Subject: Remote control humanoid robot for next year's range

We supply toys to a retail chain under its own label, and it reopens the price every spring. For next year it wants a remote control humanoid robot for children from three years, at 100,000 a year. We need it at 9 euros ex works, with room to give a few per cent later.

The robot stands 300 mm high. With its arms down it has to fit a box insert 110 mm deep, and it should weigh no more than 500 g. On smooth floors and tables it must glide at 0.2 m/s or more, spin on the spot, and shuffle its feet as if it walked. The arms must go from hanging to beside the head, the elbows must bend, and the head must turn at least 25 degrees each way. All of these must hold the pose they are left in. The hands carry nothing. It needs a face that lights up, a voice, and a way to follow a hand held in front of it.

It must work with our infrared handset (38 kHz) and our USB lead, which ends in a 3.5 x 1.35 mm barrel plug and gives 5 V, 0.5 A. Our safety file covers a single 3.7 V lithium cell, which an adult must be able to change with a screwdriver. We want an hour of play from a charge of under three hours.

Children will be rough with it. Allow for 20 N across a limb and 2 N m on a joint. The toy safety pull test is 90 N, and nothing may come off.

Our factory moulds plastic toys and assembles them by hand. Its tools should open straight, because every slide has to be justified. The line has electric screwdrivers but no welding.

## Design

**What the brief comes down to**

The price and the 500 g limit decide how many axes get a motor. The child's hand decides the strength: 20 N sideways at the sole, 150 mm under the hip, puts 3 N m on the hip. The shuffle decides the legs. I plan for a robot of about 420 g, or 4.1 N.

**Two motors, and everything else by hand**

A true walker needs powered hips and knees, and a way to balance. Powering only the neck, the waist and two axes of each arm would add six motors of 17 g. That makes 420 + 102 = 522 g before any gears, so it misses the mass and surely the price. One driven base with fixed legs would be cheapest, but it can't shuffle.

I put one motor and one wheel in each shoe. Both forward is a glide, and opposed is a spin. Run in turn, they push one foot ahead of the other. Arms, head and waist are set by the child and held by friction.

**Legs that step without folding**

With free pivots at hip, knee and ankle, a leg would fold. So each thigh is one bar of a parallelogram. Thigh and steel link are both 53.5 mm between centres, and the link's pins sit 9 mm behind and 7 mm below hip and knee. The shin therefore keeps its attitude while the thigh swings 10 degrees either way.

A flat rocker in the pelvis has a ball in each thigh, so one leg goes forward as the other goes back. The knees move 53.5 x sin 10 = 9.3 mm each way. The shoe is 79.5 mm long, so the robot is 98 mm deep at full stride. A longer shoe would stand better, but the box leaves only 12 mm.

A spring in each knee keeps the linkage's play on one side. It is 20.5 mm long free, is stretched to about 32 mm, and at 0.51 N/mm pulls 6 N. At the ankle, the legs of a wound spring pinch a rib of the shin and a peg of the shoe, which brings the sole back level from either side.

**The hip pin**

Each thigh hangs on a 5 mm pin whose 4 mm end is pressed into a central block. If the pin alone takes the 3 N m, its 4 mm section sees 3,000 / 6.3 = 480 MPa. Mild steel would bend, so the pin is headed from bolt steel and hardened. Class 8.8 would yield at 640 MPa, but the model names no class yet and draws the step down to 4 mm without a radius. The block is glass-filled nylon, and its holes are reamed in a jig so that both hips line up. A single 3 mm pin through it carries both links.

**Wheel drive**

At 0.2 m/s a 20 mm wheel turns at 191 rpm. The size 130 motor runs at about 10,400 rpm under load, so the ratio can be 54 at most. A worm would save gears, but it wastes more of a small motor's torque. I use spur gears: 24/10 x (27/10)³ = 47. The three middle gears are the same piece, so one tool makes all six in the robot.

- **Speed:** 10,400 / 47.2 = 220 rpm, or 0.23 m/s.
- **Torque given:** 0.7 mN m x 47.2 x 0.65 = 21 mN m at each wheel.
- **Torque needed:** with the weight over the knees, the two tyres carry 4.1 x 30.2 / 51.2 = 2.4 N. At a friction of 0.8 each slips at about 10 mN m, so the floor can't stall the motor.

A child who presses the robot down and pushes it can force the gears. A sprung dog clutch in the wheel therefore lets go at an estimated 31 mN m. A roller carries the heel, and a skid under the toe catches a forward tip.

**Joints that hold a pose**

Ratchets click and wear, and they hold only in steps. I squeeze rubber O-rings instead. Neck, waist, shoulder and wrist are hollow flanged spigots trapped between two shells, with a 1.5 mm ring squeezed to 1.25 mm. Shoulder lift and elbow turn on the tube of their own screw, beside a 2 mm ring squeezed to 1.65 mm. An arm of some 33 g with its centre 50 mm out needs 16 mN m. I expect about 60 from the rings, still to be tested.

The neck's flange is 14 mm across at its root and 1.45 mm thick. A pull of 90 N shears it at 90 / 64 = 1.4 MPa, where ABS bears some 20.

**Half shells from straight tools**

Closed limbs would need slides. So head, trunk and limbs are split into halves of ABS, 1.7 mm thick in the main, which leave a two-plate mould without slides. Only the fist needs two, for the sides of its fingers and its flanged neck. The price of this is seams and screws: 54 of them, in just two sizes. Where a half has a single screw, a peg clocks it.

Gears, rocker, rollers and skids are acetal because they slide. The visor is polycarbonate for clarity, and the ear with the antenna is polycarbonate for toughness. The tyres are TPE. Shoulders, thigh trims and instep domes are sprayed blue.

**Power, senses and leads**

A 500 mAh cell lies in a walled bay in the back, under a cover with two screws. Gliding takes 2 x 0.2 A, which leaves 0.1 A for the electronics if it is to last an hour. The charger gives 0.29 A, inside the lead's 0.5 A, so a charge takes 500 / 290 = 1.7 hours plus the slow end.

The main board stands in the chest, with the charge socket and the switch on it. Two infrared emitters and a receiver look out through three chest ports to follow a hand. A second receiver, for the handset, has its place on the face board, behind a slot in the crown. This receiver and the face lamps aren't in the model yet. The speaker sits behind slots in the back.

The motor leads run through the hollow waist to a small connector for each leg in the pelvis, then through hip, knee and ankle. A ribbon of seven cores passes the neck. The arms have no wires. The five plugs on the main board have different pin counts, so none can be swapped.

**Order of assembly and service**

Gear drives come first, then each leg from shin and thigh down to the shoe, and each arm from the hand up. The chest is filled from behind and closed over neck and shoulders. Both legs are pinned to the hip block, and the trims are glued over the pin heads. Legs and torso are laid in the rear of the pelvis, the leads are plugged together, and the front closes it. The cell goes in last, through the cover that an adult later uses to change it.

**Check against the brief**

- **Height 300 mm:** met, 299.8 to 300.6 mm as the thighs swing.
- **Depth 110 mm:** met, with 80 mm feet level and 98 mm at full stride.
- **Mass 500 g:** about 420 g by estimate; to be weighed.
- **Glide 0.2 m/s:** 0.23 m/s by calculation with 3.7 V at the motor, but not shown for a low cell. Below about 3.3 V it is missed, so the controller must switch off before that or the gear ratio must fall.
- **Spin and shuffle:** the layout gives both; to be tested.
- **Poses:** ranges met. The head turns 30 degrees each way, the arms swing from 30 back to 150 forward, and the elbows bend 90. Holding is to be tested.
- **Face, voice, hand following, handset:** speaker and chest sensors are drawn; face lamps and handset receiver must still be added; range to be tested.
- **Lead and cell:** met, with a 3.5 x 1.35 mm socket and one 3.7 V cell behind screws.
- **Charge under three hours:** about two expected; to be tested.
- **One hour of play:** missed in steady gliding with the speaker at its full 0.3 A, which lasts 500 / 700 = 0.7 hours even without lamps and controller. The sound must draw less or the cell hold more; mixed play is to be tested.
- **20 N, 2 N m and 90 N:** the neck flange holds 90 N by calculation. The hip pin isn't shown to hold until its strength class and the radius at its step are set; the whole load path is to be tested.
- **Straight tools, no welding:** met, with slides only for the fist.
- **9 euros at 100,000 a year:** not costed. Two motors, shared gears and straight tools serve it; 54 screws work against it. Parts, moulding and assembly must be priced before release, with the few per cent to give later.

Weak spots remain. The centre of mass is about 130 mm high, 21 mm behind the wheel axles and 30 mm ahead of the heel rollers. So the robot tips forward at 21 / 130 = 0.16 g and back at 30 / 130 = 0.23 g. The tyres can brake harder than the first, but a forward start takes load off them, so they slip before the second. The controller therefore ramps every start and stop over 0.3 s: 0.23 / 0.3 = 0.77 m/s², or 0.08 g, half of what tips it forward. The toe skid clears the floor by at most 0.65 mm, so carpet will catch it. There are no encoders or brakes, so moves are timed and will drift. The drive isn't sealed against dust and hair. A child who lies beside the moving robot can get long hair wound round an axle. So the controller cuts both motors as soon as the current of one shows a caught wheel, even if that also stops the robot on rough floors. This one stop isn't ramped, so the robot may fall forward. That stays open until stops from full speed prove that the toe skid catches it. The current at which it cuts is still open: trials with loose hair must set it, and must show that the wheel stops before it hurts. Until then safety from caught hair is missed. The model has neither this cut-off nor the ramp so far, and no value for that current.

design.py (build123d, millimetres) builds the pieces and their assembly, and ends with product, the parts list, where each made piece names the folder of its shop programs. Its other words: bodies: what moves as one, the first standing still; joins: how the copies of a body hold; joints: a tree, each at 0 in the pose drawn; stops: copies that meet at the end of a range; loops: pins that close a linkage; couples: gears, screws, belts and cables; followers: pushed along until they touch; rolls: how it runs on the floor; springs: their two ends; cables: drawn only; order: each copy with the way it comes from, and how far; show: about six seconds of the product at work; along: threaded on before the wire is fixed; pushed: stays until it is moved on; yearly: how many are made in a year; spec: the ratings, loads, sizes and flows of such a product; drives: what moves each axis; tools: tool points with their payload. Part 1 of 4:

FILE: design.py
"""Remote-controlled toy humanoid, 300 high: a wheel drive in each shoe, swinging legs, and arms, waist and head that are set by hand.
The infrared handset and the USB lead that are packed with it are products of their own, and are left out."""
import math
from bisect import bisect
from functools import cache
from itertools import accumulate
from typing import NamedTuple

from build123d import *


# Every half shell lies on its parting plane z = 0, with y up its length and z the way that it leaves the mould.
# Its outer form is a list of rows: (y, x from, x to, height z, fullness at the first x, at the second); 2 is an ellipse, 6 nearly square.
# An outline is a list of corners (x, y), rounded corners (x, y, radius) and points of a smooth curve (x, y, CURVE).
CURVE = -1
FRONT, REAR, OUTER, INNER, LEFT, RIGHT = 1, -1, 1, -1, 1, -1
HANDS = (LEFT, RIGHT)
WALL, RIB = 1.7, 1.2
DRAFT, RIB_DRAFT = 1, 0.6  # degrees
PLAY = 0.25  # between mouldings that move
PRESS = 0.02  # on a pin in a moulding
LEAD_IN = 0.4
FAR = 32  # above the highest shell
LINE_W, LINE_DEEP = 0.6, 0.4  # panel lines
BOARD_T = 1.6


class Screw(NamedTuple):
    """A thread-forming screw, and the diameters of what takes it: its well, the tube round that, the boss, the pilot, the clearance hole and its pan head."""
    d: float
    length: float
    well: float
    tube: float
    boss: float
    pilot: float
    clear: float
    head: float
    head_h: float


BIG, SMALL = Screw(2.3, 8, 4.9, 7.3, 4.6, 1.8, 2.5, 4.4, 1.9), Screw(2, 6, 4.2, 6.4, 4, 1.6, 2.2, 3.8, 1.65)
NEST, FLOOR, PILOT_DEEP = 1.2, 1.6, 17  # a boss nests in the end of the tube opposite; the floor of the well lies under the screw's head
PEG_D, PEG_NEST, PEG_WALL = 3, 2.2, 1.1  # a peg clocks two halves that have only one screw
# A shell's screws and pegs are (x, y, reach): the tube ends, or the peg's socket begins, by its reach beyond the parting plane.

# Friction joints: an O-ring is squeezed on a trapped spigot, or beside a hinge's tongue
CORD, SQUEEZED = 1.5, 1.25
HINGE_RING_D, HINGE_CORD, HINGE_SQUEEZED = 6, 2, 1.65  # stretched over the tube that the hinge turns on
SPIGOT_GAP, SPIGOT_WALL = 0.4, 2
FLANGE_FROM, FLANGE_TO, FLANGE_RISE = 2.45, 3.9, 1.8  # along the spigot from its root
RING_AT, BEAD_FROM, SPIGOT_L = 4.95, 6, 6.6
STOP_TAB_W, STOP_TAB_RISE, STOP_RIB = 4.8, 5.2, 1.6  # the tab's width at its tip
LUG_ANGLE, SHOULDER_LONGER = 60, 1.4  # a shoulder has one stop lug, on a thicker flange
NECK_D, WAIST_D, SHOULDER_D, WRIST_D = 14, 14, 14, 7

# Axes
HIP_Z, THIGH_L = 153.4, 53.5
KNEE_Z, ANKLE_Z = 100.5, 37.5
THIGH_X, SHIN_X = 32.8, 35  # parting planes of thigh and of shin and shoe
ANKLE_BACK = 17  # behind the knee
LINK_PIN = (9, -7)  # from hip and from knee to the pins of the parallel link
ROCKER_DOWN, ROCKER_R = 13.2, 18.8  # the rocker's balls, under the hip and from the middle
WAIST_Z, NECK_Z = 168, 242.2
SHOULDER_X, SHOULDER_Z, SHOULDER_TILT = 32.8, 223, 20
LIFT_OUT = 15.2  # from the shoulder's root to the lift hinge
UPPER_ARM, ELBOW_AHEAD, WRIST_DOWN = 38.5, 2, 15

# Ranges and pose, in degrees; forward, outward and bent are positive
HIP_RANGE, ANKLE_RANGE, WAIST_RANGE, NECK_RANGE = 10, 10, 10, 30
SWING_RANGE, LIFT_RANGE, BEND_RANGE = (-30, 150), (-10, 90), (0, 90)
STRIDE = {hand: -hand * math.degrees(math.acos((HIP_Z - KNEE_Z) / THIGH_L)) for hand in HANDS}
SWING = {LEFT: 22, RIGHT: 122}
LIFT = {LEFT: 25, RIGHT: 41}
BEND = {LEFT: 6, RIGHT: 9}
TWIST = {LEFT: 5, RIGHT: 10}

# Head: rows along its depth (z, y from, y to, half width, fullness of the chin, of the brow)
HEAD_SEAM = (0, NECK_Z, 295, 31.6, 4.3, 2.8)
HEAD = {FRONT: (HEAD_SEAM, (7, 242.5, 293.8, 31.2, 4.4, 3), (13, 243.3, 290.6, 30.3, 4.8, 3.7), (17, 244.7, 286.8, 29.1, 5.6, 5.2), (20.4, 247.4, 282.8, 26.8, 6, 6)),
        REAR: (HEAD_SEAM, (10, 242.8, 293.8, 30.8, 3.9, 2.8), (19, 245.5, 289.5, 27.5, 3.3, 2.7), (26, 252, 282, 20.5, 2.8, 2.6), (29.5, 261, 273, 8, 2.6, 2.6))}
CROWN_SEAM = (0, 283, 300, 13, 6, 6)
CROWN = {FRONT: (CROWN_SEAM, (8, 283, 299.6, 12.4, 6, 7), (12.6, 283.6, 298.2, 11, 6, 8), (19.2, 285.6, 289.6, 7.6, 8, 8)),
         REAR: (CROWN_SEAM, (10, 281, 298.8, 12.6, 6, 6), (19, 277, 294, 11.4, 6, 6), (25, 275, 285.4, 9.6, 6, 6))}
CROWN_SCOOP = ((0, 284.8, CURVE), (9, 285.5, CURVE), (16, 288.6, CURVE), (20, 294), (20, 302))
CROWN_SLOT = (3.8, 1.2, 290.8)  # width, height, y
CROWN_LINES = ((5, 293.2), (5.9, 295.6))  # half length, y
CROWN_PANEL, CROWN_PANEL_DEEP = ((4.4, 290), (7, 297.2)), 0.3
FACE_Z, FACE_R, FACE_WALL = 19.6, 170, 1.4  # the face is part of an upright cylinder
VISOR_W, VISOR_H, VISOR_R, VISOR_Y, VISOR_T, VISOR_FLANGE = 52.4, 34.2, 6, 265, 2.4, 0.8
EYE_X, EYE_Y, EYE_D, ARC_W, EYE_BRIDGE = 13.8, 267.4, 16.6, 2.2, 1.2
SMILE_Y, SMILE_R, SMILE_W, SMILE_ANGLE = 254.6, 7.6, 3, 41  # lowest point of its centre line, radius, width, half angle
BAFFLE_Z, FACE_BOARD_Z, GUIDE_L = 15, 9, 4.6  # front faces
FACE_BOARD, FACE_BOARD_SCREW, FACE_RIBBON = ((24, 250, 4), (24, 280, 4), (5.5, 280, 1), (5.5, 294, 1.5)), (19.5, 254), (0, 278)  # its tab carries a receiver behind the crown's slot
HEAD_SCREWS = ((-15, 287, 2), (15, 287, 2))
EAR_X, EAR_Y, EAR_D = 27.3, 267.6, 24.8
EAR_FLANGE_D, EAR_FLANGE_T = 27.4, 1.1
EAR = ((0, 0), (12.4, 0), (12.1, 6.2), (11.4, 7.2), (10.4, 7.3), (10.1, 8.7), (8.2, 10.7, CURVE), (4.5, 12.2, CURVE), (0, 12.7))  # (radius, height)
EAR_ROOM = ((0, 0), (10.8, 0), (10.5, 5.5), (8.7, 5.8), (8.5, 7.9), (7, 9.4, CURVE), (4, 10.6, CURVE), (0, 11.1))
ANTENNA = ((0, 11), (2.1, 11), (2.05, 15), (1.35, 24.8, 1.3), (0, 24.8))  # (radius, height over the ear's axis)
ANTENNA_OUT, ANTENNA_FOOT = 5.6, 2.2

# Torso; its rows and outlines stand at their height over the floor
CHEST = {FRONT: ((186, -33.4, 33.4, 24.2, 2.7, 2.7), (190, -35, 35, 24.9, 2.7, 2.7), (198, -37.3, 37.3, 26, 2.8, 2.8), (205, -38.2, 38.2, 26.6, 2.9, 2.9), (214, -37.2, 37.2, 26.9, 2.9, 2.9),
                 (226, -33.4, 33.4, 26, 2.9, 2.9), (235, -29, 29, 22.4, 2.8, 2.8), (240, -24, 24, 17.6, 2.6, 2.6), (NECK_Z - SPIGOT_GAP, -19, 19, 13, 2.5, 2.5))}
CHEST[REAR] = tuple((*row[:3], row[3] * 0.95, *row[4:]) for row in CHEST[FRONT])
BELLY = ((WAIST_Z, -18.5, 18.5, 17.5, 2.2, 2.2), (171, -22.4, 22.4, 21, 2.3, 2.3), (176, -26.2, 26.2, 22, 2.4, 2.4), (182, -29.4, 29.4, 22.3, 2.5, 2.5), (190, -33, 33, 22.6, 2.6, 2.6), (202, -35.2, 35.2, 23.2, 2.7, 2.7))
ARCH = ((0, 199.6, CURVE), (12, 198.3, CURVE), (23, 194.6, CURVE), (34, 189.6), (42, 188))  # the chest's lower edge
ARCH_LAP, ARCH_BEVEL = 2, (3.4, 1.7)  # the belly panel runs on behind the edge; height and depth of the edge's bevel
BIB_RISE = 1.1
BIB = ((0, 205.2, CURVE), (11, 206.9, CURVE), (21, 212.8, CURVE), (26, 223, CURVE), (26.4, 233.5), (19.5, 239.4), (15.5, 239.4), (13.2, 236.4), (7, 234.6, CURVE), (0, 234.1, CURVE))
OVAL_LINE = ((0, 227, CURVE), (9, 225, CURVE), (16.3, 219.6, CURVE), (21, 212.2))
SIDE_LINE = ((21.4, 212), (35.2, 205.2), (41, 204.6))
FLANK_LINE = ((35.6, 205), (33, 201.4, CURVE), (31.8, 197, CURVE), (32.6, 193.4))
COLLAR_LINE, COLLAR_NOTCH = ((12.9, 236.8), (6.6, 229)), ((13.6, 236), (10.9, 238.8))
CHEST_MARK = ((16.8, 227.8), (21.2, 228.2), (20.6, 224))
PORT_Y, PORT_PITCH, PORT_D = 213.2, 11.8, 9.2
BEZEL_SEAT, BEZEL_TOP, BEZEL_FOOT_D, LENS_D = 24, 27.8, 10.8, 5
BELLY_LINE = ((0, 196.2, CURVE), (6.5, 194.2, CURVE), (11, 186.5, CURVE), (12.6, 178, CURVE), (12.8, 171.6))
SOCKET_Y, SOCKET_RECESS, SOCKET_FLOOR, SOCKET_HOLE = 189.8, (9.4, 8), 20.4, 4.6
BUTTON_Y, BUTTON_SEAT, BUTTON_TOP, BUTTON_PLAY, SWITCH_TRAVEL = 177, 19.6, 22.6, 0.3, 0.25
BUTTON = ((0, 8.8, 1.6), (-7.5, -4, 1.6), (7.5, -4, 1.6))
# Inside the torso
CHEST_SCREWS = ((-16.6, 232, 6), (16.6, 232, 6), (-30, 201, 4), (30, 201, 4))
BELLY_SCREWS = ((-24.4, 184, 2), (24.4, 184, 2))
MAIN_BOARD_Z, SENSOR_BOARD_Z = 9.6, 18  # front faces
MAIN_BOARD = ((19, 173.2, 2), (19, 191, 1), (22, 194, 1), (22, 227, 2))
MAIN_BOARD_SCREWS = {"belly": (14.5, 179), "chest": (18, 223.2)}
SENSOR_BOARD, SENSOR_BOARD_SCREW, SENSOR_RIBBON = (46, 15.4), 19.6, (6, 219.5)
SWITCH_W, SWITCH_H, SWITCH_BODY, SWITCH_PLUNGER_D, SWITCH_PINS = 6, 7, 3.5, 3.5, (6.5, 4.5)
SOCKET_BODY, SOCKET_H, SOCKET_BORE, SOCKET_PIN_D, SOCKET_LEGS = (8, 6.4), 9.5, 3.8, 1.3, 5  # for a barrel plug 3.5 x 1.35
LEG_L, LEG_W, LEG_HOLE, EMITTER_PITCH, RECEIVER_PITCH = 3.4, 0.5, 1, 2.54, 1.9
PLUGS = {"speaker": (5, 206, 2), "cell": (-11, 187.5, 3), "motors": (-6, 206, 4), "sensors": (8, 222.6, 5), "face": (-7, 222.6, 7)}  # x, y, pins; no two are alike
PIN_PITCH, HEADER_W, HEADER_H, HEADER_FLOOR, HEADER_WALL, PLUG_H = 2, 4.5, 6, 1.5, 0.5, 8  # JST PH
SPEAKER_Y, SPEAKER_SEAT, SPEAKER_SCREW, CLAMP_H = 217, 20.6, 18.4, 4
SPEAKER_D, SPEAKER_H, SPEAKER_RIM, SPEAKER_GASKET, SPEAKER_SHEET = 28, 5, 2, 0.6, 0.5
SPEAKER_TRAY, SPEAKER_FLOOR, SPEAKER_CUP, SPEAKER_VENT = 2.6, 22, 13.5, 2.2
GRILLE = ((7, -8), (10, -4), (11, 0), (10, 4), (7, 8))  # half length, y from the speaker's centre
# The cell lies in a walled bay of the back, under a screwed cover
CELL, CELL_X, CELL_Y, CELL_PLAY, FOAM, FOAM_SQUEEZE = (32, 20, 9), -2.5, 187.5, 0.5, (30, 18, 2), 0.6
BAY_L, BAY_Z, BAY_FLOOR, BAY_WINDOW = 38, 4.4, 1.4, (5.8, 18, 5)  # the window over the cell's header: x from, x to, half height
COVER = ((20.2, 175.8, 3), (20.2, 189, 1), (27, 189, 3.4), (27, 199.2, 4))
COVER_T, COVER_GAP, COVER_SCREW, COVER_SEAT, COVER_RIBS = 1.6, 0.15, (22.4, 194), 13, (26, 6)  # its ribs' length and pitch

# Pelvis
BELT = ((150, -30, 30, 23.8, 2.6, 2.6), (162, -33, 33, 25.7, 2.5, 2.5), (168, -34.6, 34.6, 25.9, 2.4, 2.4), (174, -34.6, 34.6, 25.4, 2.3, 2.3), (183, -32.8, 32.8, 23.6, 2.3, 2.3))
BELT_OUTLINE = ((11, 153), (15.2, 156), (16.6, 161.6), (20, 162.8), (25, 165.6, CURVE), (31, 167, CURVE), (39, 167.2), (39, 180), (30, 181.2), (22.6, 175.6, CURVE), (14.6, 171.6, CURVE), (7, 170.5))
BELT_RIDGE, BELT_RIDGE_RISE = ((10.6, 162.8), (15, 162.9), (22.6, 168.8), (32.4, 177.2), (30.6, 180.4), (22.6, 174.8), (16.4, 171.4)), 1
BELT_SCOOP = ((10.5, 163.4), (17.5, 173))  # the dished front of the belt
BELT_GAP = 1.1  # round the belly
CROTCH = ((134.9, -10, 10, 5, 3, 3), (136.4, -13.5, 13.5, 10.6, 3.2, 3.2), (140.4, -15.6, 15.6, 16.4, 3.4, 3.4), (147, -17.4, 17.4, 20.6, 3.6, 3.6), (155, -18, 18, 22.4, 3.8, 3.8), (166.6, -18, 18, 22.8, 3.8, 3.8))
CROTCH_TAB, CROTCH_TAB_RISE = ((5.4, 145.2, 1.2), (6.6, 132)), 1.5
CROTCH_BAND, CROTCH_BAND_RISE = ((11.6, 158), (11.2, 144), (9.4, 132)), 0.7
CROTCH_FLANK, CROTCH_LINE = ((13.2, 154), (16, 156), (16, 148.6), (13.2, 143.6)), ((0, 146), (0, 152.2))
HIP_POD = ((0, -6.2, 6.2, 14, 3.5, 3.5), (4.4, -5.8, 5.8, 12, 3.5, 3.5), (6.4, -3.8, 3.8, 7.6, 3.5, 3.5), (6.8, -2.2, 2.2, 2.6, 3.5, 3.5))  # (height, y from, y to, half depth, fullness, fullness)
HIP_POD_AT, HIP_POD_TILT = (29.8, 173), 20
# Inside the pelvis
HIP_POD_ROOM = ((0, -4, 4.4, 11.4, 3, 3), (3.6, -3.8, 4, 9.8, 3, 3), (5, -1.6, 1.6, 2.4, 3, 3))
BELT_ROOM_TOP = ((39, 180.6), (23, 180.6), (20.6, 174.2), (14.6, 171.6), (7, 170.5))
PELVIS_SCREWS = ((-29.8, 171.4, 0), (29.8, 171.4, 0), (-12.6, 161.2, 0), (12.6, 161.2, 0))
HIP_PIN_D, HIP_PIN_HEAD, HIP_PIN_END, HIP_PIN_SEAT, HIP_PIN_KNURL, HIP_PIN_PLAY = 5, (7.4, 1.5), (4, 15), 7.6, 8, 0.2  # head and end: diameter, length
HIP_TUBE_D, HIP_TUBE_HALF, LINK_TUBE_D, LINK_TUBE_HALF = 7.7, 18.2, 5.6, 13
HIP_PIN_SHANK = THIGH_X + HIP_PIN_SEAT + HIP_PIN_PLAY - HIP_TUBE_HALF  # from the head to the shoulder that stops on the hip block
HIP_GRIP, LINK_SLOT_DRAFT = 0.02, 2.5  # a side: the pelvis halves clamp the block's tube, and the links' pin wedges in its slots
LINK_PIN_D, HIP_LINK_PIN_L, HIP_LINK_PIN_NOSE, KNEE_LINK_PIN_L, KNEE_LINK_PIN_Z = 3, 65, 0.8, 24, -14  # one upper pin carries both links
LINK_T, LINK_W, LINK_EYE_D, LINK_HOLE, LINK_Z, LINK_PLAY = 1.5, 4.4, 6.2, 3.1, -5.6, 0.15  # the link's middle, from the thigh's parting plane
ROCKER_POST_D, ROCKER_BALL_D, ROCKER_T, ROCKER_PLAY, ROCKER_WINDOW, HIP_WEB_T = 5, 5, 3.6, 0.15, 5.4, 3.4
ROCKER_ARM = ((2, 5.6), (11, 3.6), (ROCKER_R, 1.5))  # (x, half depth)
WIRE_HOLE, WIRE_HOLE_D = (-4.2, -7), 5.6  # in the thigh's inner wall; the motor's plug passes it
INLINE_AT, INLINE_PITCH = (4.4, 148.4, 11), 1.25  # the mouths of the sockets in which the legs' leads end, in front of the hip block
INLINE_SOCKET, INLINE_PLUG, INLINE_DEEP = (5.2, 4, 8), (4.2, 3.2, 4), 3  # Molex PicoBlade, wire to wire

# Thigh, about the hip; x runs to the rear
THIGH = {OUTER: ((-49.6, -16, 14.6, 16.3, 5, 2.8), (-36, -17, 14.8, 15.9, 4, 2.7), (-20, -17.6, 15.6, 14.4, 3.1, 2.7), (-6, -16, 15.8, 12.2, 2.6, 2.6), (3, -13, 14.4, 9.9, 2.4, 2.5), (8.8, -8.6, 10.4, 6.9, 2.2, 2.3), (11.6, -3, 4.5, 2.8, 2, 2)),
         INNER: ((-49.6, -16, 14.6, 16.5, 5, 2.8), (-36, -17, 14.8, 16.3, 4, 2.7), (-20, -17.6, 15.6, 15.7, 3.1, 2.7), (-6, -16, 15.8, 14.2, 2.6, 2.6), (3, -13, 14.4, 11.7, 2.4, 2.5), (8.8, -8.6, 10.4, 7.8, 2.2, 2.3), (11.6, -3, 4.5, 2.8, 2, 2))}
THIGH_SCREWS = ((-1, -22, 0),)  # under the trim
# A spring from a peg in the thigh to the link's lower pin keeps the play of the whole linkage taken up
THIGH_PEG, THIGH_RIB, LINK_GUIDE = (2.5, -32, 4.7), (-6.5, 16), (9, -15)  # the rib braces the peg: x from, x to
KNEE_SPRING_D, KNEE_SPRING_WIRE, KNEE_SPRING_COILS, KNEE_SPRING_FREE = 4, 0.5, 28, 20.5  # free inside the hooks, which reach round the far sides of peg and pin
KNEE_SPRING_Z = LINK_Z + LINK_T / 2 + PLAY + KNEE_SPRING_D / 2
TRIM = ((-5.5, 4.6, 2), (-7, -17, 6), (-12.4, -23, 3), (-10.4, -28.4, 2), (-3.5, -28.4, 2), (1, -32, 2), (6.6, -30.4, 3), (6.2, 4.6, 2))
TRIM_RIDGE = ((-3.4, 2.4, 1), (-4.8, -18, 6), (-9.4, -23.6, 1.2), (-8.6, -26, 1), (-2.6, -26, 2), (1.4, -29.4, 1), (4.4, -28.6, 1.5), (4, 2.4, 1))
TRIM_RISE, TRIM_RIDGE_RISE, TRIM_PEGS, TRIM_PEG_D = 2.4, 3.5, ((0, -10), (-7.6, -24.6)), 2.4
TONGUE_HALF, TONGUE_R, TONGUE_EYE_R = 9.7, 14.8, 6
KNEE_BOSS_D, KNEE_HALF, KNEE_RING = 19, 17.3, (12.6, 9.4)

# Shin, about the knee
SHIN = {OUTER: ((-62.5, -11.2, 20, 19.2, 3.6, 3), (-52, -12, 24.5, 19.4, 3.5, 2.8), (-38, -13.4, 25, 18.4, 3.5, 2.7), (-22, -15.6, 21, 16.6, 3.9, 2.8), (-9, -17.6, 16.2, 15.2, 4.6, 3.2), (-3.4, -17, 15.6, 14.6, 4.8, 3.4)),
        INNER: ((-62.5, -11.2, 20, 16.6, 3.3, 3), (-52, -12, 24.5, 17, 3.2, 2.8), (-38, -13.4, 25, 17.4, 3.2, 2.7), (-22, -15.6, 21, 17.8, 3.6, 2.8), (-9, -17.6, 16.2, 18.4, 4.4, 3.2), (-3.4, -17, 15.6, 18.4, 4.6, 3.4))}
INSTEP = ((-71, -14.2, 10, 9.2, 2.8, 6), (-61, -14.2, 10, 9.2, 2.8, 6), (-52.4, -12.8, 10, 8.8, 3.6, 6), (-50.4, -10.6, 10, 8, 4, 6))
PETALS = (((7, -35), (1.5, -25.5, CURVE), (-4, -23.6, CURVE), (-7.6, -27.6, CURVE), (-6, -32.6, CURVE), (0, -34.4, CURVE), (6, -35.8)),
          ((7, -40.6), (-3, -44, CURVE), (-7.4, -48.6, CURVE), (-6.4, -52.6, CURVE), (-2, -52, CURVE), (3, -47, CURVE), (7.6, -41.6)),
          ((10, -35), (10.6, -27, CURVE), (14, -23.4, CURVE), (16.6, -26, CURVE), (15, -31.4, CURVE), (11, -35.6)),
          ((11, -40), (17, -41, CURVE), (19.6, -44.6, CURVE), (17, -47.4, CURVE), (12.6, -45, CURVE), (10.2, -41)))
SHIN_SCREWS = ((-6.2, -55.7, 0), (18.6, -33, 0))
ANKLE_HALF, ANKLE_EYE_R = 9.7, 8  # the shin's tongue
ANKLE_PEG_R, ANKLE_PEG_D, ANKLE_PLAY = 8.2, 5, 0.1  # the shoe's peg ends the ankle's range
# The legs of a wound spring pinch that peg and a rib of the shin, and bring the sole back flat from either side
ANKLE_COIL_D, ANKLE_WIRE, ANKLE_PITCH, ANKLE_TURNS, ANKLE_PRELOAD = 9.6, 1.3, 1.35, 2, 26  # the coil's mean diameter; degrees
ANKLE_SPRING_Z, ANKLE_LEG, ANKLE_ANCHOR = 3.6, 15.5, (12, 16)  # the first leg's height and a leg's length; the rib, from the ankle

# Shoe, about the floor under the knee
SOLE_Z = 3
TOE = {side: tuple((y, toe, heel, half + 1.6 * side, 3.6, 6) for y, toe, heel, half in ((SOLE_Z, -39.6, 5, 25), (6.4, -41, 6, 26.8), (8.8, -41, 6, 26.6), (22, -37.6, 3, 23.4))) for side in (OUTER, INNER)}
TOE_SIDE = ((-45, 0), (2, 0), (2, 9), (-8, 21.2), (-37, 20.8), (-45, 9))
SHOE = {side: ((SOLE_Z, -36, 37, 21.2 + side, 4.8, 3.9), (7, -37.2, 38.5, 22.4 + side, 4.8, 3.9), (20.7, -36.4, 36.4, 21.6 + side, 4.8, 3.9), (36.4, -33.4, 30.5, 17.7 + side, 4.8, 3.6)) for side in (OUTER, INNER)}
SHOE_TOP = ((-45, 0), (45, 0), (45, 23), (27, 32.6), (-12, 32.6), (-16.4, 32), (-45, 27))
SHOE_CROWN = ((0, 2.9), (9.6, 2.7), (14, 1.8), (18, 0.2), (FAR, -7.4))  # z, and how far the top rises there, in front of the shin
ANKLE_BOSS_D, ANKLE_BOSS_HALF, ANKLE_RECESS = 22, {OUTER: 24, INNER: 22}, {OUTER: (13, 0.7), INNER: (13, 3)}
HEEL_PAD = ((8.4, 8.4, 2), (25.6, 8.4, 2), (24.6, 33), (9.4, 33))  # under the ankle boss
DOME_X, DOME_D, DOME_RISE, DOME_TAB = -24.6, 15.6, 5.4, (7, 1.6)
DOME_BRACKET = ((1.4, 2.6, DOME_TAB[0] / 2), (2, 8.4, 0.7))  # a shelf under each tab and its web: from and to under the shoe's top, half width
SKID_L, SKID_Z, SKID_GAP, SKID_NECK = 17, 4.5, 0.6, (-36.9, -34.3)  # the dark block under the toe; it lands before the robot can tip
SHOE_SCREWS = ((-35.4, 13.6, 0), (31.2, 19, 0))
# Wheel drive, about the axle: x along its row of gears, z outward
AXLE_X, WHEEL_D, DRIVE_TILT, PIN_D = -21, 20, 12, 2
MODULE, SHIFT, BACKLASH = 0.5, 0.35, 0.05
PINION_TEETH, WHEEL_TEETH, AXLE_TEETH = 10, 27, 24
GEAR_W, GEAR_L, GEAR_STEP, GEAR_PLAY, THRUST, PINION_L = 1.4, 3.4, 1.75, 0.1, 0.15, 3.4  # each gear lies a step further from the motor's plate
MOTOR_FACE, CASE_PLATE, CHAMBER, LID_T, CASE_WALL = -7.4, 1.6, 7.4, 1.2, 1.1
MOTOR_D, MOTOR_FLATS, MOTOR_L, MOTOR_CAP, MOTOR_TABS, MOTOR_TAB_X = 20.1, 15.1, 25, 5, 3, 6.6  # size 130
MOTOR_BOSS_D, MOTOR_BOSS_H, MOTOR_SHAFT_L, CRADLE_L = 6.1, 1.6, 9, 11
MOTOR_RPM, MOTOR_TORQUE, GEAR_EFFICIENCY, CLUTCH_TORQUE = 13000, 0.0007, 0.65, 0.031
JOURNAL_D, JOURNAL_L, LID_BOSS_D, LID_BOSS_H, SPACER_D, GEAR_PIN_L, PIN_FLOOR = 4.4, 2.8, 7, 2, 3.8, 10, 0.6
WHEEL_FROM, WHEEL_TO, TYRE_T, WEB_Z, SLEEVE_TO = -3.5, 11.5, 1.8, -2, 5
CLUTCH_D, DOGS, DOG_H = 11, 4, 0.7
AXLE_FROM, AXLE_TO, COLLAR_D, COLLAR_T = -18.4, 17.5, 5.2, 0.8
AXLE_D, AXLE_HUB_D, GEAR_GRIP, BORE_FLOOR = 2.5, 3.2, 0.06, 0.8  # the axle steps up from the gear to the case and the clutch disc, and again to the hub
SPRING_D, SPRING_WIRE, SPRING_COILS, SPRING_FREE = 4.8, 0.45, 5, 9.5
ROLLER_X, ROLLER_D, ROLLER_W, ROLLER_PIN_L = 30.2, 9, 12, 24

# Shoulder: y runs outward along the swing axis, x downward
SHOULDER = ((0, -14, 13.4, 14.4, 2.6, 4.8), (3, -14.6, 13.9, 15.1, 2.6, 5), (12, -15.4, 13.9, 15.6, 2.7, 5.2), (20, -15.4, 12.4, 15.3, 2.7, 4.6), (25, -13.8, 8.8, 13.4, 2.6, 3.4), (27.8, -9.8, 3.2, 9.6, 2.5, 2.7))
SHOULDER_PEG = (-8.2, 5.8, 0)
SHOULDER_BEVEL = ((14.1, 9), (8.3, 16.2))  # (x, z) of the facet along its lower edge
SHOULDER_PAD, SHOULDER_PAD_RISE = ((-20, 3.4), (6.4, 3.4, 7), (6.4, 22.8, 7), (-20, 22.8)), 0.7
SHOULDER_INSET, SHOULDER_INSET_RISE = ((-21, 6.4), (3.4, 6.4, 4.5), (3.4, 19.8, 4.5), (-21, 19.8)), 1.4
EYE_HALF, EYE_R, NECK_CORNER = 5, 7, 3.8  # the upper arm's tongue in the shoulder

# Upper arm, about the lift hinge; elbow piece, about the elbow; x runs to the rear
SLEEVE = ((-38, -10.7, 10.9, 11, 2.4, 2.4), (-27, -11.3, 11.5, 11.6, 2.4, 2.4), (-18.4, -11.3, 11.3, 11.5, 2.4, 2.4), (-17, -10.1, 10.1, 10.3, 2.4, 2.4))
UPPER_ARM_SCREWS = ((0, -7.6, 0), (0, -24.6, 0))
SLEEVE_MARK = ((-8.6, -15), (-4.4, -15), (-6.8, -26))
CUFF = ((SPIGOT_GAP - WRIST_DOWN, -9.4, 13.4, 11.5, 2.3, 2.3), (-6, -9, 13.1, 11.2, 2.3, 2.3), (5, -8.6, 12.6, 10.9, 2.3, 2.3))
ELBOW_PEGS = tuple((ELBOW_AHEAD + way * 7.8, -10, 0) for way in (1, -1))  # beside the wrist's socket; cemented, so that its ring can't open the seam
ELBOW_MITRE = (14, 135)  # directions from the elbow in which the upper arm ends, behind and in front
ELBOW_BOSS_D, ELBOW_HALF, ELBOW_RECESS = 15, 12, {OUTER: (7.4, 0.6), INNER: (7.8, 3.8)}
ELBOW_TONGUE_HALF, ELBOW_TONGUE_R = 4.4, 7.1

# Forearm, about the wrist; x runs outward
FOREARM = ((-45, -5, 1.6, 7.5, 2.6, 2.6), (-40, -10, 6, 11, 3, 2.8), (-31, -14, 10.8, 12.5, 3, 2.9), (-21, -14.4, 12.2, 12.6, 2.8, 2.7), (-10, -12.4, 12, 11.9, 2.4, 2.4), (0, -11.5, 11.5, 11.4, 2.3, 2.3))
FOREARM_RIDGE = ((-33, 0, 10, 3.4, 4, 4), (-28, 0, 12.4, 4.4, 4, 4), (-20, 0, 13.1, 4.6, 4, 4), (-3, 0, 12.4, 4.2, 4, 4), (-1, 0, 11, 3.6, 4, 4))
FOREARM_MARK = ((1, -16.4), (2.4, -16), (0.8, -20.4), (-0.6, -20.8))
FOREARM_SCREWS = ((0, -4.8, 0), (4.4, -27.4, 0))
PALM, PALM_TILT = (-3.6, -22.4), 11  # where the guard over the fingers begins, and its slant
HAND_OPENING = ((-24, -17), (-10.4, -17.6, 3), (*PALM, 2), (PALM[0] + 28 * math.tan(math.radians(PALM_TILT)), -50.4), (-24, -50.4))
THUMB = ((-4.2, -16), (-4.2, -24), (-9, -25), (-15.8, -27.4), (-18.8, -29.8, 1.6), (-21.4, -26.2, 1.8), (-15.8, -17, 4), (-11, -14))
THUMB_ROOM = ((-6.2, -14), (-6.2, -22.6), (-16, -25.4), (-17.8, -24.2), (-13.8, -17.6), (-10, -14))
THUMB_HALF = {FRONT: 9, REAR: 3.6}
EDGE_ROUNDING = ((1.8, 0.15), (0.6, 0.55), (0, 1.5))  # (under the top, in from the outline)
# Fist: x down the guard, y across the fingers, z away from the guard
FINGER_W, FINGER_BEVEL = 4.8, 0.5
FINGER = ((2, 0), (17.6, 0), (16.8, 12.4, 2.8), (9.8, 15.2, 4), (3.2, 13.8, 2.4), (2.1, 6, 4))
OUTER_FINGERS_LESS = 0.7
FIST_NECK, FIST_FLANGE, FIST_POCKET = (3.6, 15.6, 7.4), 1.1, 9.6  # (x from, x to, half width); the pocket's depth
KNUCKLE, KNUCKLE_D, KNUCKLE_PIT, FINGER_JOINT = (12.4, 7.8), 3.8, (1.4, 1.2), (14, 12.2)
FINGER_LINE = ((7.2, 0.9), (7.4, 5.4, CURVE), (8.6, 10.2, CURVE), (11, 11.8, CURVE), (13.7, 12.3))
FINGERTIP_LINE = ((8.6, 10.4), (5.4, 10.8), (2, 13))


def slope(degrees):
    return math.tan(math.radians(degrees))


def sin(degrees):
    return math.sin(math.radians(degrees))


def cos(degrees):
    return math.cos(math.radians(degrees))


def both(half):
    """A whole outline or line from its half at positive x."""
    return (*half, *((-p[0], *p[1:]) for p in reversed(half) if p[0]))


def across(half):
    """A whole open line from its half, which starts in the middle."""
    return (*((-p[0], *p[1:]) for p in reversed(half) if p[0]), *half)


@cache
def faired(rows, count=241):
    """Many rows at even steps, on curves that pass through the given ones and never overshoot them."""
    steps = [math.hypot(b[0] - a[0], max(abs(v - u) for u, v in zip(a[1:4], b[1:4]))) for a, b in zip(rows, rows[1:])]
    rates = [[(v - u) / h for u, v in zip(a, b)] for a, b, h in zip(rows, rows[1:], steps)]
    slopes = [rates[0], *([2 * p * q / (p + q) if p * q > 0 else 0 for p, q in zip(a, b)] for a, b in zip(rates, rates[1:])), rates[-1]]
    run, out = [0, *accumulate(steps)], []
    for s in (run[-1] * i / (count - 1) for i in range(count)):
        k = min(bisect(run, s), len(steps)) - 1
        t, h = (s - run[k]) / steps[k], steps[k]
        out.append([(1 + 2 * t) * (1 - t) ** 2 * a + t * (1 - t) ** 2 * h * p + t * t * (3 - 2 * t) * b + t * t * (t - 1) * h * q for a, b, p, q in zip(rows[k], rows[k + 1], slopes[k], slopes[k + 1])])
    return out


def row_at(rows, y):
    k = min(max(bisect(rows, y, key=lambda row: row[0]), 1), len(rows) - 1)
    t = min(max((y - rows[k - 1][0]) / (rows[k][0] - rows[k - 1][0]), 0), 1)
    return [a + t * (b - a) for a, b in zip(rows[k - 1], rows[k])]


def grown(rows, grow, ruled, flush):
    """The rows of the form that lies by grow outside the given one (inside, if negative). An end named in flush stays where it is."""
    table = rows if ruled else faired(rows)
    y0, y1 = rows[0][0], rows[-1][0]
    new0, new1 = y0 - grow * (0 not in flush), y1 + grow * (-1 not in flush)
    pick, out = max if grow > 0 else min, []
    for row in rows if ruled else table[::12]:
        y = new0 + (row[0] - y0) * (new1 - new0) / (y1 - y0)
        ball = [(row_at(table, y + grow * sin(a)), grow * cos(a)) for a in range(-90, 91, 3)]
        x0, x1, high = (way * pick(way * near[i] + reach for near, reach in ball) for i, way in ((1, -1), (2, 1), (3, 1)))
        out.append((y, x0, x1, high, *row_at(table, y)[4:]))
    return out


def arch(row, lean, rake, way=1):
    """One section: from x0 over the top to x1. Its feet lean in, and its plane is raked, for draft."""
    y, x0, x1, high, *fullness = row
    points = []
    for turn in (0, 6, *range(18, 163, 18), 174, 180):
        power = 2 / (fullness[turn > 90] if turn != 90 else sum(fullness) / 2)
        swell = 3 / (2 + sin(72) ** power)
        z = high * swell * sin(min(turn, 180 - turn)) ** power
        out = math.copysign(min(swell * sin(abs(90 - turn)) ** power, 1), turn - 90)
        points.append(((x0 + x1) / 2 + ((x1 - x0) / 2 - lean * z) * out, y - rake * z, way * z))
    return Edge.make_bspline(points, [0, 0, 0, *range(11), 10, 10, 10], 3)


@cache
def body(rows, grow=0, ruled=False, flush=()):
    """Half of a sculpted form, standing on z = 0, smooth through its rows or creased at each (ruled)."""
    rows, sections = grown(rows, grow, ruled, flush), []
    for k, row in enumerate(rows):
        a, b = rows[max(k - 1, 0)], rows[min(k + 1, len(rows) - 1)]
        steep = min(math.hypot(1, max(abs(b[1] - a[1]), abs(b[2] - a[2])) / (b[0] - a[0])), 3)
        sections.append(arch(row, slope(1.5 * DRAFT) * steep, slope(DRAFT) * (2 * k / (len(rows) - 1) - 1)))
    skin = Shell.make_loft([Wire([section]) for section in sections], ruled)
    chords = [Edge.make_line(section @ 0, section @ 1) for section in (sections[0], sections[-1])]
    rim = [edge for edge in skin.edges() if abs((edge @ 0.5).Z) < 1e-4]
    ends = [Face(Wire([section, chord])) for section, chord in zip((sections[0], sections[-1]), chords)]
    return Solid(Shell([*skin.faces(), *ends, Face(Wire([*rim, *chords]))])).fix()


@cache
def dome(rows, grow=0, ruled=False, flush=(0,)):
    """A sculpted form that rises along z, the same to both sides of x = 0; rows: (z, y from, y to, half width, fullness, fullness)."""
    sections = [Wire([arch(row, 0, 0, way) for way in (1, -1)]) for row in grown(rows, grow, ruled, flush)]
    return Solid.make_loft([Plane.YZ.location * section for section in sections], ruled)


def offset_corners(points, grow, closed=True):
    """The corners of an outline moved outward, or those of an open line moved to its right."""
    flat = [Vector(p[0], p[1]) for p in points]
    turning = math.copysign(1, sum(a.cross(b).Z for a, b in zip(flat, flat[1:] + flat[:1]))) if closed else 1
    out = []
    for k, here in enumerate(flat):
        ways = [(flat[(i + 1) % len(flat)] - flat[i]).normalized() for i in (k - 1, k) if closed or 0 <= i < len(flat) - 1]
        first, second = (Vector(way.Y, -way.X) * turning for way in (ways[0], ways[-1]))
        place = here + (first + second) * (grow / (1 + first.dot(second)))
        radius = points[k][2] if len(points[k]) > 2 else 0
        convex = math.copysign(1, ways[0].cross(ways[-1]).Z * turning)
        out.append((place.X, place.Y, max(radius + grow * convex, 0.2) if radius > 0 else radius))
    return out


def outline(points, z=0, grow=0):
    """The closed wire of an outline at height z."""
    points = offset_corners(points, grow)
    first = next(k for k, p in enumerate(points) if p[2] != CURVE)
    points = points[first:] + points[:first]
    at = [Vector(p[0], p[1], z) for p in points]
    runs, edges = [[]], []
    for k, (_, _, radius) in enumerate(points):
        if radius > 0:
            back, on = ((at[i % len(at)] - at[k]).normalized() for i in (k - 1, k + 1))
            half = back.get_angle(on) / 2
            start, end = (at[k] + way * (radius / slope(half)) for way in (back, on))
            edges.append(Edge.make_three_point_arc(start, at[k] + (back + on).normalized() * (radius / sin(half) - radius), end))
            runs[-1].append(start)
            runs.append([end])
        else:
            runs[-1].append(at[k])
            if radius != CURVE:
                runs.append([at[k]])
    runs[-1] += runs.pop(0)
    sides = [Edge.make_line(*run) if len(run) == 2 else Edge.make_spline(run, parameters=list(range(len(run)))) for run in runs]
    return Wire([*sides, *edges])


def prism(points, z0=0, z1=FAR, draft=DRAFT, grow=0):
    """An outline at z0 carried to z1, narrowing by its draft (widening, if that is negative)."""
    if not draft:
        return Solid.extrude(Face(outline(points, z0, grow)), (0, 0, z1 - z0))
    return Solid.make_loft([outline(points, z0, grow), outline(points, z1, grow - abs(z1 - z0) * slope(draft))], True)


def rectangle(x0, x1, y0, y1, radius=0):
    return ((x0, y0, radius), (x1, y0, radius), (x1, y1, radius), (x0, y1, radius))


def strip(line, width=LINE_W):
    """The outline of a narrow band along an open line."""
    return (*offset_corners(line, width / 2, False), *reversed(offset_corners(line, -width / 2, False)))


def post(at, diameter, z0, z1, draft=RIB_DRAFT):
    """A round post of that diameter at z0, narrowing toward z1 by its draft (widening, if that is negative)."""
    base, high = Plane((*at[:2], z0), x_dir=(0, 1, 0), z_dir=(0, 0, z1 - z0)), abs(z1 - z0)
    return Solid.make_cone(diameter / 2, diameter / 2 - high * slope(draft), high, base) if draft else Solid.make_cylinder(diameter / 2, high, base)


def turned(profile, at=(0, 0, 0), along=(0, 0, 1)):
    """A profile of (radius, height) revolved about an axis; its seam lies toward -z, or toward +y on an upright axis."""
    base = Plane(at, x_dir=(0, 1, 0) if along[2] else (0, 0, -1), z_dir=along)
    return base.location * Solid.revolve(Face(Plane.XZ.location * outline(profile)), 360, Axis.Z)


def above(z=0):
    return Solid.make_box(400, 700, 100, Plane((-200, -300, z)))


def common(a, b):
    """What two solids share."""
    return Compound((a & b).solids())


def drawn(sketch, z0, z1, draft=RIB_DRAFT):
    """A sketch at z0 carried to z1, narrowing by its draft (widening, if that is negative)."""
    face = sketch.face()
    end = face.outer_wire().offset_2d(-abs(z1 - z0) * slope(draft), Kind.INTERSECTION)
    return Solid.make_loft([Pos(0, 0, z0) * face.outer_wire(), Pos(0, 0, z1) * end], True)


def half_turned(profile, at, along):
    return common(turned(profile, at, along), above())


def ring(at, outside, inside, z0, z1=FAR):
    """A tube that stands out from a shell's inside down to z0."""
    return post(at, outside, z0, z1, -DRAFT) - post(at, inside, z0, z1)


def boss(at, z):
    """A boss for a small screw, which ends at z."""
    return ring(at, SMALL.boss, SMALL.pilot, z)


def rib(x0, x1, y0, y1, z0=0):
    """A rib that stands out from a shell's inside down to z0."""
    return prism(rectangle(x0, x1, y0, y1), z0, FAR, -RIB_DRAFT)


def tie(screw, way):
    """A web from a screw's boss to the wall that lies that way along x."""
    x, y, _ = screw
    return rib(*sorted((x + way * 1.4, x + way * 7)), y - 1.65, y + 1.65)


def polar(radius, angle, about=(0, 0)):
    return about[0] + radius * cos(angle), about[1] + radius * sin(angle)


def mirrored(points):
    return tuple((-p[0], *p[1:]) for p in points)


def arc_slot(about, radius, middle, half_angle, width, z0, z1, draft=RIB_DRAFT):
    """A curved slot with round ends, of that width at z0."""
    with BuildSketch() as slot:
        SlotArc(Edge.make_three_point_arc(*(polar(radius, middle + way * half_angle, about) for way in (-1, 0, 1))), width)
    return drawn(slot.sketch, z0, z1, draft) if draft else Solid.extrude(Pos(0, 0, z0) * slot.sketch.face(), (0, 0, z1 - z0))


def peg(at, diameter, z):
    """A post that stands out from a shell's inside down to z, where it has that diameter and a lead-in."""
    r = diameter / 2
    return Pos(*at[:2]) * Rot(0, 0, 90) * turned(((0, z), (r - LEAD_IN, z), (r, z + 1.5 * LEAD_IN), (r + (FAR - z) * slope(RIB_DRAFT), FAR), (0, FAR)))


def blind_bore(diameter, depth):
    """A bore from z = 0 with a lead-in; its floor stops the shaft that is pressed into it."""
    r = diameter / 2
    return turned(((0, 0), (r + 0.25, 0), (r, LEAD_IN), (r, depth), (0, depth)))


class Half(NamedTuple):
    """A half shell: its outer form, the room that the mould's core leaves in it, and its screw wells."""
    skin: Part
    room: Part
    wells: list


def screwed(skin, room, screws, size, wells, turn=0, pegs=()):
    """Gives a half shell its side of the screws: tubes with wells and pegs, or the bosses that nest in these and the pegs' sockets."""
    posts, nests, holes = [], [], []
    for x, y, reach in pegs:
        bore = PEG_D + 0.1
        if wells:
            posts.append(peg((x, y), PEG_D, -reach - PEG_NEST))
        else:
            posts.append(post((x, y), bore + 2 * PEG_WALL, reach, FAR, -RIB_DRAFT))
            nests.append(post((x, y), bore, reach, reach + PEG_NEST + 3))
    for x, y, reach in screws:
        end = -reach if wells else reach - NEST
        swell = (FAR - end) * slope(RIB_DRAFT)
        if wells:
            nest, seat = size.boss / 2 + 0.08, end + NEST + FLOOR
            profile = ((0, end), (size.tube / 2 - 0.3, end), (size.tube / 2, end + 0.6), (size.tube / 2 + swell, FAR), (0, FAR))
            nests.append(turned(((0, end), (nest + 0.2, end), (nest, end + NEST), (size.clear / 2, end + NEST), (size.clear / 2, seat), (0, seat)), (x, y, 0)))
            holes.append(post((x, y), size.well, seat, FAR, -RIB_DRAFT))
        else:
            profile = ((size.pilot / 2 + 0.25, end), (size.boss / 2 - 0.25, end), (size.boss / 2, end + 0.4), (size.boss / 2 + swell, FAR), (0, FAR), (0, end + PILOT_DEEP), (size.pilot / 2 - PILOT_DEEP * slope(RIB_DRAFT), end + PILOT_DEEP), (size.pilot / 2, end + 0.4))
        posts.append(Pos(x, y) * Rot(0, 0, turn) * turned(profile))
    with BuildPart() as outside:
        add(skin)
        add([end for each in posts for end in (each - above()).solids()])
    with BuildPart() as inside:
        add(room)
        add(posts, mode=Mode.SUBTRACT)
        if nests:
            add(nests)
    return Half(outside.part, inside.part, holes)


def post_diameter(size, reach, z):
    """A screw's tube at height z in its own half: the hinges turn on these."""
    return size.tube + 2 * (z + reach) * slope(RIB_DRAFT)


@cache
def moulding(half, *which):
    """The piece that a half shell's form, room and wells give."""
    skin, room, wells = half(*which)
    with BuildPart() as shell:
        add(skin)
        add(room, mode=Mode.SUBTRACT)
        if wells:
            add(wells, mode=Mode.SUBTRACT)
    return shell.part


def flipped(part):
    """The mirror image of a piece, on the other side of its parting plane."""
    with BuildPart() as image:
        add(part)
        mirror(about=Plane.XY, mode=Mode.REPLACE)
    return image.part


def spigot(diameter, longer=0):
    """Half of a flanged spigot that points to -y; its end carries the friction ring behind a low bead."""
    r, flange_to, bead = diameter / 2, FLANGE_TO + longer, BEAD_FROM + longer
    return half_turned(((0, -1.2), (r, -1.2), (r, FLANGE_FROM), (r + FLANGE_RISE, FLANGE_FROM + 0.08), (r + FLANGE_RISE, flange_to - 0.08), (r, flange_to), (r, bead),
                        (r + 0.3, bead + 0.1), (r, SPIGOT_L + longer), (0, SPIGOT_L + longer)), (0, 0, 0), (0, -1, 0))


def tabbed_spigot(diameter, angle):
    """A spigot's half with a stop tab, whose flanks lie flat on the socket's ribs when it is turned by that angle."""
    foot, tip = diameter / 2 - 0.4, diameter / 2 + STOP_TAB_RISE
    section = lambda z, less: outline(rectangle(*(way * (STOP_TAB_W / 2 + (tip - z) * slope(angle)) for way in (-1, 1)), less - FLANGE_TO, -less - FLANGE_FROM), z)
    return spigot(diameter) + Solid.make_loft([section(foot, 0.02), section(tip, 0.08)], True)


def stop_lug():
    """A sector on the flange of a shoulder's spigot, from the parting plane forward."""
    r, far = SHOULDER_D / 2, FLANGE_TO + SHOULDER_LONGER
    section = ((r + 1, -FLANGE_FROM - 0.06), (r + STOP_TAB_RISE, -FLANGE_FROM - 0.14), (r + STOP_TAB_RISE, 0.14 - far), (r + 1, 0.06 - far))
    return Solid.revolve(Face(outline(section)), LUG_ANGLE, Axis((0, 0, 0), (0, -1, 0)))

def spigot_bore(diameter, longer=0):
    r, end = diameter / 2 - SPIGOT_WALL, SPIGOT_L + longer + 1
    return half_turned(((0, -2.6), (r, -2.6), (r, end), (0, end)), (0, 0, 0), (0, -1, 0))


def socket_rib(diameter, longer=0):
    """The rib behind a spigot's flange, which bears on the friction ring."""
    return rib(-diameter / 2 - 4.6, diameter / 2 + 4.6, 0.2 - BEAD_FROM - longer, -0.3 - FLANGE_TO - longer)


def socket_bore(diameter, longer=0):
    r, flange, behind, end = diameter / 2, diameter / 2 + FLANGE_RISE + PLAY, FLANGE_TO + longer + 0.1, SPIGOT_L + longer
    return half_turned(((0, -0.2), (r + 0.15, -0.2), (r + 0.15, FLANGE_FROM - 0.15), (flange, FLANGE_FROM - 0.15), (flange, behind), (r + SQUEEZED, behind), (r + SQUEEZED, end), (0, end)), (0, 0, 0), (0, -1, 0))


def tab_stops(diameter, angle):
    """The two ribs beside the flange that a spigot's tab meets when it is turned by that angle."""
    x = (diameter / 2 + STOP_TAB_RISE) * sin(angle) + STOP_TAB_W / 2 * cos(angle)
    return [prism(rectangle(*sorted((way * x, way * (x + STOP_RIB))), -FLANGE_TO - 0.6, -1.6), 0, FAR, -RIB_DRAFT, -10 * slope(RIB_DRAFT)) for way in (1, -1)]


def lug_stops():
    """The two ribs in the back on whose sloping ends a shoulder's lug lands."""
    (x0, z0), (x1, z1) = (polar(SHOULDER_D / 2 + rise, -SWING_RANGE[0]) for rise in (FLANGE_RISE, STOP_TAB_RISE))
    section = ((x0, z0), (x1, z1), (x1 + 0.3, FAR), (x0 - 0.3, FAR))
    return [Solid.extrude(Face(Plane.XZ.offset(1.6).location * outline(points)), (0, 1 - FLANGE_TO - SHOULDER_LONGER, 0)) for points in (section, mirrored(section))]


# ---------------------------------------------------------------- Head

VISOR = rectangle(-VISOR_W / 2, VISOR_W / 2, VISOR_Y - VISOR_H / 2, VISOR_Y + VISOR_H / 2, VISOR_R)
FACE_SCREWS = (FACE_BOARD_SCREW, *mirrored([FACE_BOARD_SCREW]))
BAFFLE_T = 1.3


def face_cylinder(sink=0):
    return Solid.make_cylinder(FACE_R - sink, 90, Plane((0, VISOR_Y - 45, FACE_Z - FACE_R), x_dir=(0, 0, -1), z_dir=(0, 1, 0)))


def ear_seat(way):
    """Half of the stepped hole for an ear, whose flat top keys the ear upright."""
    flange, hole = EAR_FLANGE_D / 2 + 0.15, EAR_D / 2 + 0.12
    with BuildPart() as seat:
        add(half_turned(((0, -0.4), (flange + 0.04, 0), (flange, EAR_FLANGE_T + 0.16), (hole, EAR_FLANGE_T + 0.22), (hole, 8), (0, 8)), (way * (EAR_X - 0.1), EAR_Y, 0), (way, 0, 0)))
        add(prism(rectangle(*sorted((way * (EAR_X + 0.5), way * (EAR_X + 7))), EAR_Y + 8, EAR_Y + EAR_D), 0, ANTENNA_FOOT + 0.15, 0))  # for the antenna's foot
        add(prism(rectangle(-40, 40, EAR_Y + hole + 0.06, EAR_Y + EAR_D), 0, FAR, 0), mode=Mode.SUBTRACT)
    return seat.part


@cache
def head(side):
    rows, crown, neck = HEAD[side], CROWN[side], Pos(0, NECK_Z)
    with BuildPart() as skin:
        add(dome(rows))
        if side == FRONT:
            add(face_cylinder(), mode=Mode.INTERSECT)
            add(prism(both(CROWN_SCOOP), 3, FAR, 0) - common(dome(rows, -0.6), face_cylinder(0.6)), mode=Mode.SUBTRACT)
        add(dome(crown, ruled=side == FRONT))
        if side == FRONT:
            add(prism(both(CROWN_PANEL), 10, FAR, 0) - dome(crown, -CROWN_PANEL_DEEP, ruled=True), mode=Mode.SUBTRACT)
            add([prism(rectangle(-half, half, y - LINE_W / 2, y + LINE_W / 2), 10, FAR, 0) - dome(crown, -CROWN_PANEL_DEEP - LINE_DEEP, ruled=True) for half, y in CROWN_LINES], mode=Mode.SUBTRACT)
            wide, high, y = CROWN_SLOT
            add(prism(rectangle(-wide / 2, wide / 2, y - high / 2, y + high / 2), 14.6, FAR, 0), mode=Mode.SUBTRACT)
        else:
            add([post((hand * EYE_X, EYE_Y), 3.4, 0, BOARD_T - FACE_BOARD_Z) for hand in HANDS])  # they press the face board, baffle and visor into their seat
        add(neck * tabbed_spigot(NECK_D, NECK_RANGE))
    with BuildPart() as room:
        add(dome(rows, -WALL))
        if side == FRONT:
            add(face_cylinder(FACE_WALL), mode=Mode.INTERSECT)
            add(common(prism(VISOR, 0, FAR, 0, VISOR_FLANGE + 0.15), face_cylinder(FACE_WALL - 0.02)))  # seat for visor and baffle
            add(prism(VISOR, 12, FAR, 0, 0.12))
        add(dome(crown, -WALL, ruled=side == FRONT))
        add(neck * spigot_bore(NECK_D))
        if side == REAR:
            add([rib(*sorted((hand * (EAR_X - 0.5 - RIB), hand * (EAR_X + 0.2))), EAR_Y - 15, EAR_Y + 15) for hand in HANDS], mode=Mode.SUBTRACT)  # behind the ears
            add([post((hand * EYE_X, EYE_Y), 3.4, 0, FAR, -RIB_DRAFT) for hand in HANDS], mode=Mode.SUBTRACT)
        add([ear_seat(way) for way in (1, -1)])
    return screwed(skin.part, room.part, HEAD_SCREWS, BIG, wells=side == REAR)


def make_visor():
    with BuildPart() as visor:
        add(common(prism(VISOR, 14, FAR, RIB_DRAFT, 0.03), face_cylinder()))
        add(common(prism(VISOR, 14, FAR, 0, VISOR_FLANGE), face_cylinder(FACE_WALL)))
        add(face_cylinder(VISOR_T), mode=Mode.SUBTRACT)
        add(above(BAFFLE_Z), mode=Mode.INTERSECT)
    return visor.part


def eye_arc(grow=0):
    """The upper half of an eye's ring, about the eye's centre."""
    with BuildSketch() as arc:
        Circle(EYE_D / 2 + grow)
        Circle(EYE_D / 2 - ARC_W - grow, mode=Mode.SUBTRACT)
        with Locations((0, EYE_BRIDGE / 2 - grow)):
            Rectangle(2 * EYE_D, EYE_D, align=(Align.CENTER, Align.MIN), mode=Mode.INTERSECT)
    return arc.sketch


def smile_arc(grow=0):
    """The smile, about its lowest point."""
    with BuildSketch() as arc:
        SlotArc(Edge.make_three_point_arc(*(polar(SMILE_R, way * SMILE_ANGLE - 90, (0, SMILE_R)) for way in (-1, 0, 1))), SMILE_W + 2 * grow)
    return arc.sketch


def eye_places(turn):
    return [Pos(hand * EYE_X, EYE_Y) * Rot(0, 0, turn) for hand in HANDS]


def light_guide(arc, centre, radius, width, feet):
    """A tapered block that goes into its cell of the baffle from behind; its two feet are trapped between baffle and board."""
    base = BAFFLE_Z - GUIDE_L
    foot = prism(rectangle(radius - width / 2 - 0.6, radius + width / 2 + 0.6, -0.6, 0.6), base, FACE_BOARD_Z + 0.1)
    with BuildPart() as guide:
        add(drawn(arc(), base, BAFFLE_Z))
        add([Pos(*centre) * Rot(0, 0, angle) * foot for angle in feet])
    return guide.part


def make_eye_light_guide():
    return light_guide(eye_arc, (0, 0), (EYE_D - ARC_W) / 2, ARC_W, (18, 162))


def make_smile_light_guide():
    return light_guide(smile_arc, (0, SMILE_R), SMILE_R, SMILE_W, (-90 - SMILE_ANGLE, SMILE_ANGLE - 90))


def make_face_baffle():
    """A black plate behind the visor, with a cell for each lamp."""
    back, plate = BAFFLE_Z - GUIDE_L, BAFFLE_Z - BAFFLE_T
    with BuildPart() as baffle:
        add(prism(VISOR, plate, BAFFLE_Z, 0, VISOR_FLANGE))
        add([post((hand * EYE_X, EYE_Y), EYE_D + 2.4, plate, back) - post((hand * EYE_X, EYE_Y), EYE_D - 2 * ARC_W - 2.4, plate, back, -RIB_DRAFT) for hand in HANDS])
        add(Pos(0, SMILE_Y) * drawn(smile_arc(1.2), plate, back))
        add([post(at, SMALL.boss + 0.2, plate, FACE_BOARD_Z) for at in FACE_SCREWS])
        add([post((hand * EYE_X, EYE_Y), 3.4, plate, FACE_BOARD_Z) for hand in HANDS])
        add([place * drawn(eye_arc(0.08), back, BAFFLE_Z) for turn in (0, 180) for place in eye_places(turn)], mode=Mode.SUBTRACT)
        add(Pos(0, SMILE_Y) * drawn(smile_arc(0.08), back, BAFFLE_Z), mode=Mode.SUBTRACT)
        add([post(at, SMALL.pilot, FACE_BOARD_Z, BAFFLE_Z - 0.9) for at in FACE_SCREWS], mode=Mode.SUBTRACT)
    return baffle.part


def ear(antenna):
    with BuildPart() as cap:
        add(turned(EAR))
        Cylinder(EAR_FLANGE_D / 2, EAR_FLANGE_T, align=(Align.CENTER, Align.CENTER, Align.MIN))
        add(prism(rectangle(-EAR_D, EAR_D, EAR_D / 2 + 0.1, EAR_D), 0, EAR_FLANGE_T, 0), mode=Mode.SUBTRACT)  # the flat that keys it
        if antenna:
            add(turned(ANTENNA, (0, 0, ANTENNA_OUT), (0, 1, 0)))
            add(prism(rectangle(-ANTENNA_FOOT, ANTENNA_FOOT, EAR_D / 2 - 1.2, EAR_D / 2 + 0.1), 0, ANTENNA_OUT, 0))  # the antenna's foot
        add(turned(EAR_ROOM), mode=Mode.SUBTRACT)
    return cap.part


def make_ear():
    return ear(antenna=False)


def make_antenna_ear():
    return ear(antenna=True)


def in_row(count, pitch, about=(0, 0)):
    return [(about[0] + (k - (count - 1) / 2) * pitch, about[1]) for k in range(count)]


def board(points, screws, legs=()):
    """A bare circuit board, with its underside on z = 0."""
    with BuildPart() as plate:
        extrude(Face(outline(points)), BOARD_T, dir=(0, 0, 1))
        with Locations(*screws):
            Cylinder(SMALL.clear / 2, 3 * BOARD_T, mode=Mode.SUBTRACT)
        if legs:
            with Locations(*legs):
                Cylinder(LEG_HOLE / 2, 3 * BOARD_T, mode=Mode.SUBTRACT)
    return plate.part


FACE_BOARD_OUTLINE = both(FACE_BOARD)
FACE_LEGS = in_row(PLUGS["face"][2], PIN_PITCH, FACE_RIBBON)


def make_face_board():
    return board(FACE_BOARD_OUTLINE, FACE_SCREWS, FACE_LEGS)


# ---------------------------------------------------------------- Torso

PORTS = [(k * PORT_PITCH, PORT_Y) for k in (-1, 0, 1)]
BOARD_SCREWS = {shell: (at, *mirrored([at])) for shell, at in MAIN_BOARD_SCREWS.items()}
MAIN_SCREWS = [*BOARD_SCREWS["belly"], *BOARD_SCREWS["chest"]]
SENSOR_SCREWS = [(hand * SENSOR_BOARD_SCREW, PORT_Y) for hand in HANDS]
MAIN_LEGS = {"switch": [leg for way in (1, -1) for leg in in_row(2, SWITCH_PINS[0], (0, BUTTON_Y + way * SWITCH_PINS[1] / 2))], "socket": in_row(2, SOCKET_LEGS, (0, SOCKET_Y)),
             **{name: in_row(pins, PIN_PITCH, (x, y)) for name, (x, y, pins) in PLUGS.items()}}
SENSOR_LEGS = {"right": in_row(2, EMITTER_PITCH, PORTS[0]), "receiver": in_row(3, RECEIVER_PITCH, PORTS[1]), "left": in_row(2, EMITTER_PITCH, PORTS[2]), "ribbon": in_row(5, PIN_PITCH, SENSOR_RIBBON)}
SPEAKER_SCREWS = [(hand * SPEAKER_SCREW, SPEAKER_Y) for hand in HANDS]
CLAMP_Z, CLAMP_T = SPEAKER_SEAT - SPEAKER_GASKET - SPEAKER_SHEET - CLAMP_H, 1.4
COVER_SCREWS = (COVER_SCREW, *mirrored([COVER_SCREW]))
FOAM_Z = BAY_Z + CELL[2]
SENSOR_BOARD_OUTLINE = rectangle(-SENSOR_BOARD[0] / 2, SENSOR_BOARD[0] / 2, PORT_Y - SENSOR_BOARD[1] / 2, PORT_Y + SENSOR_BOARD[1] / 2, 1.5)
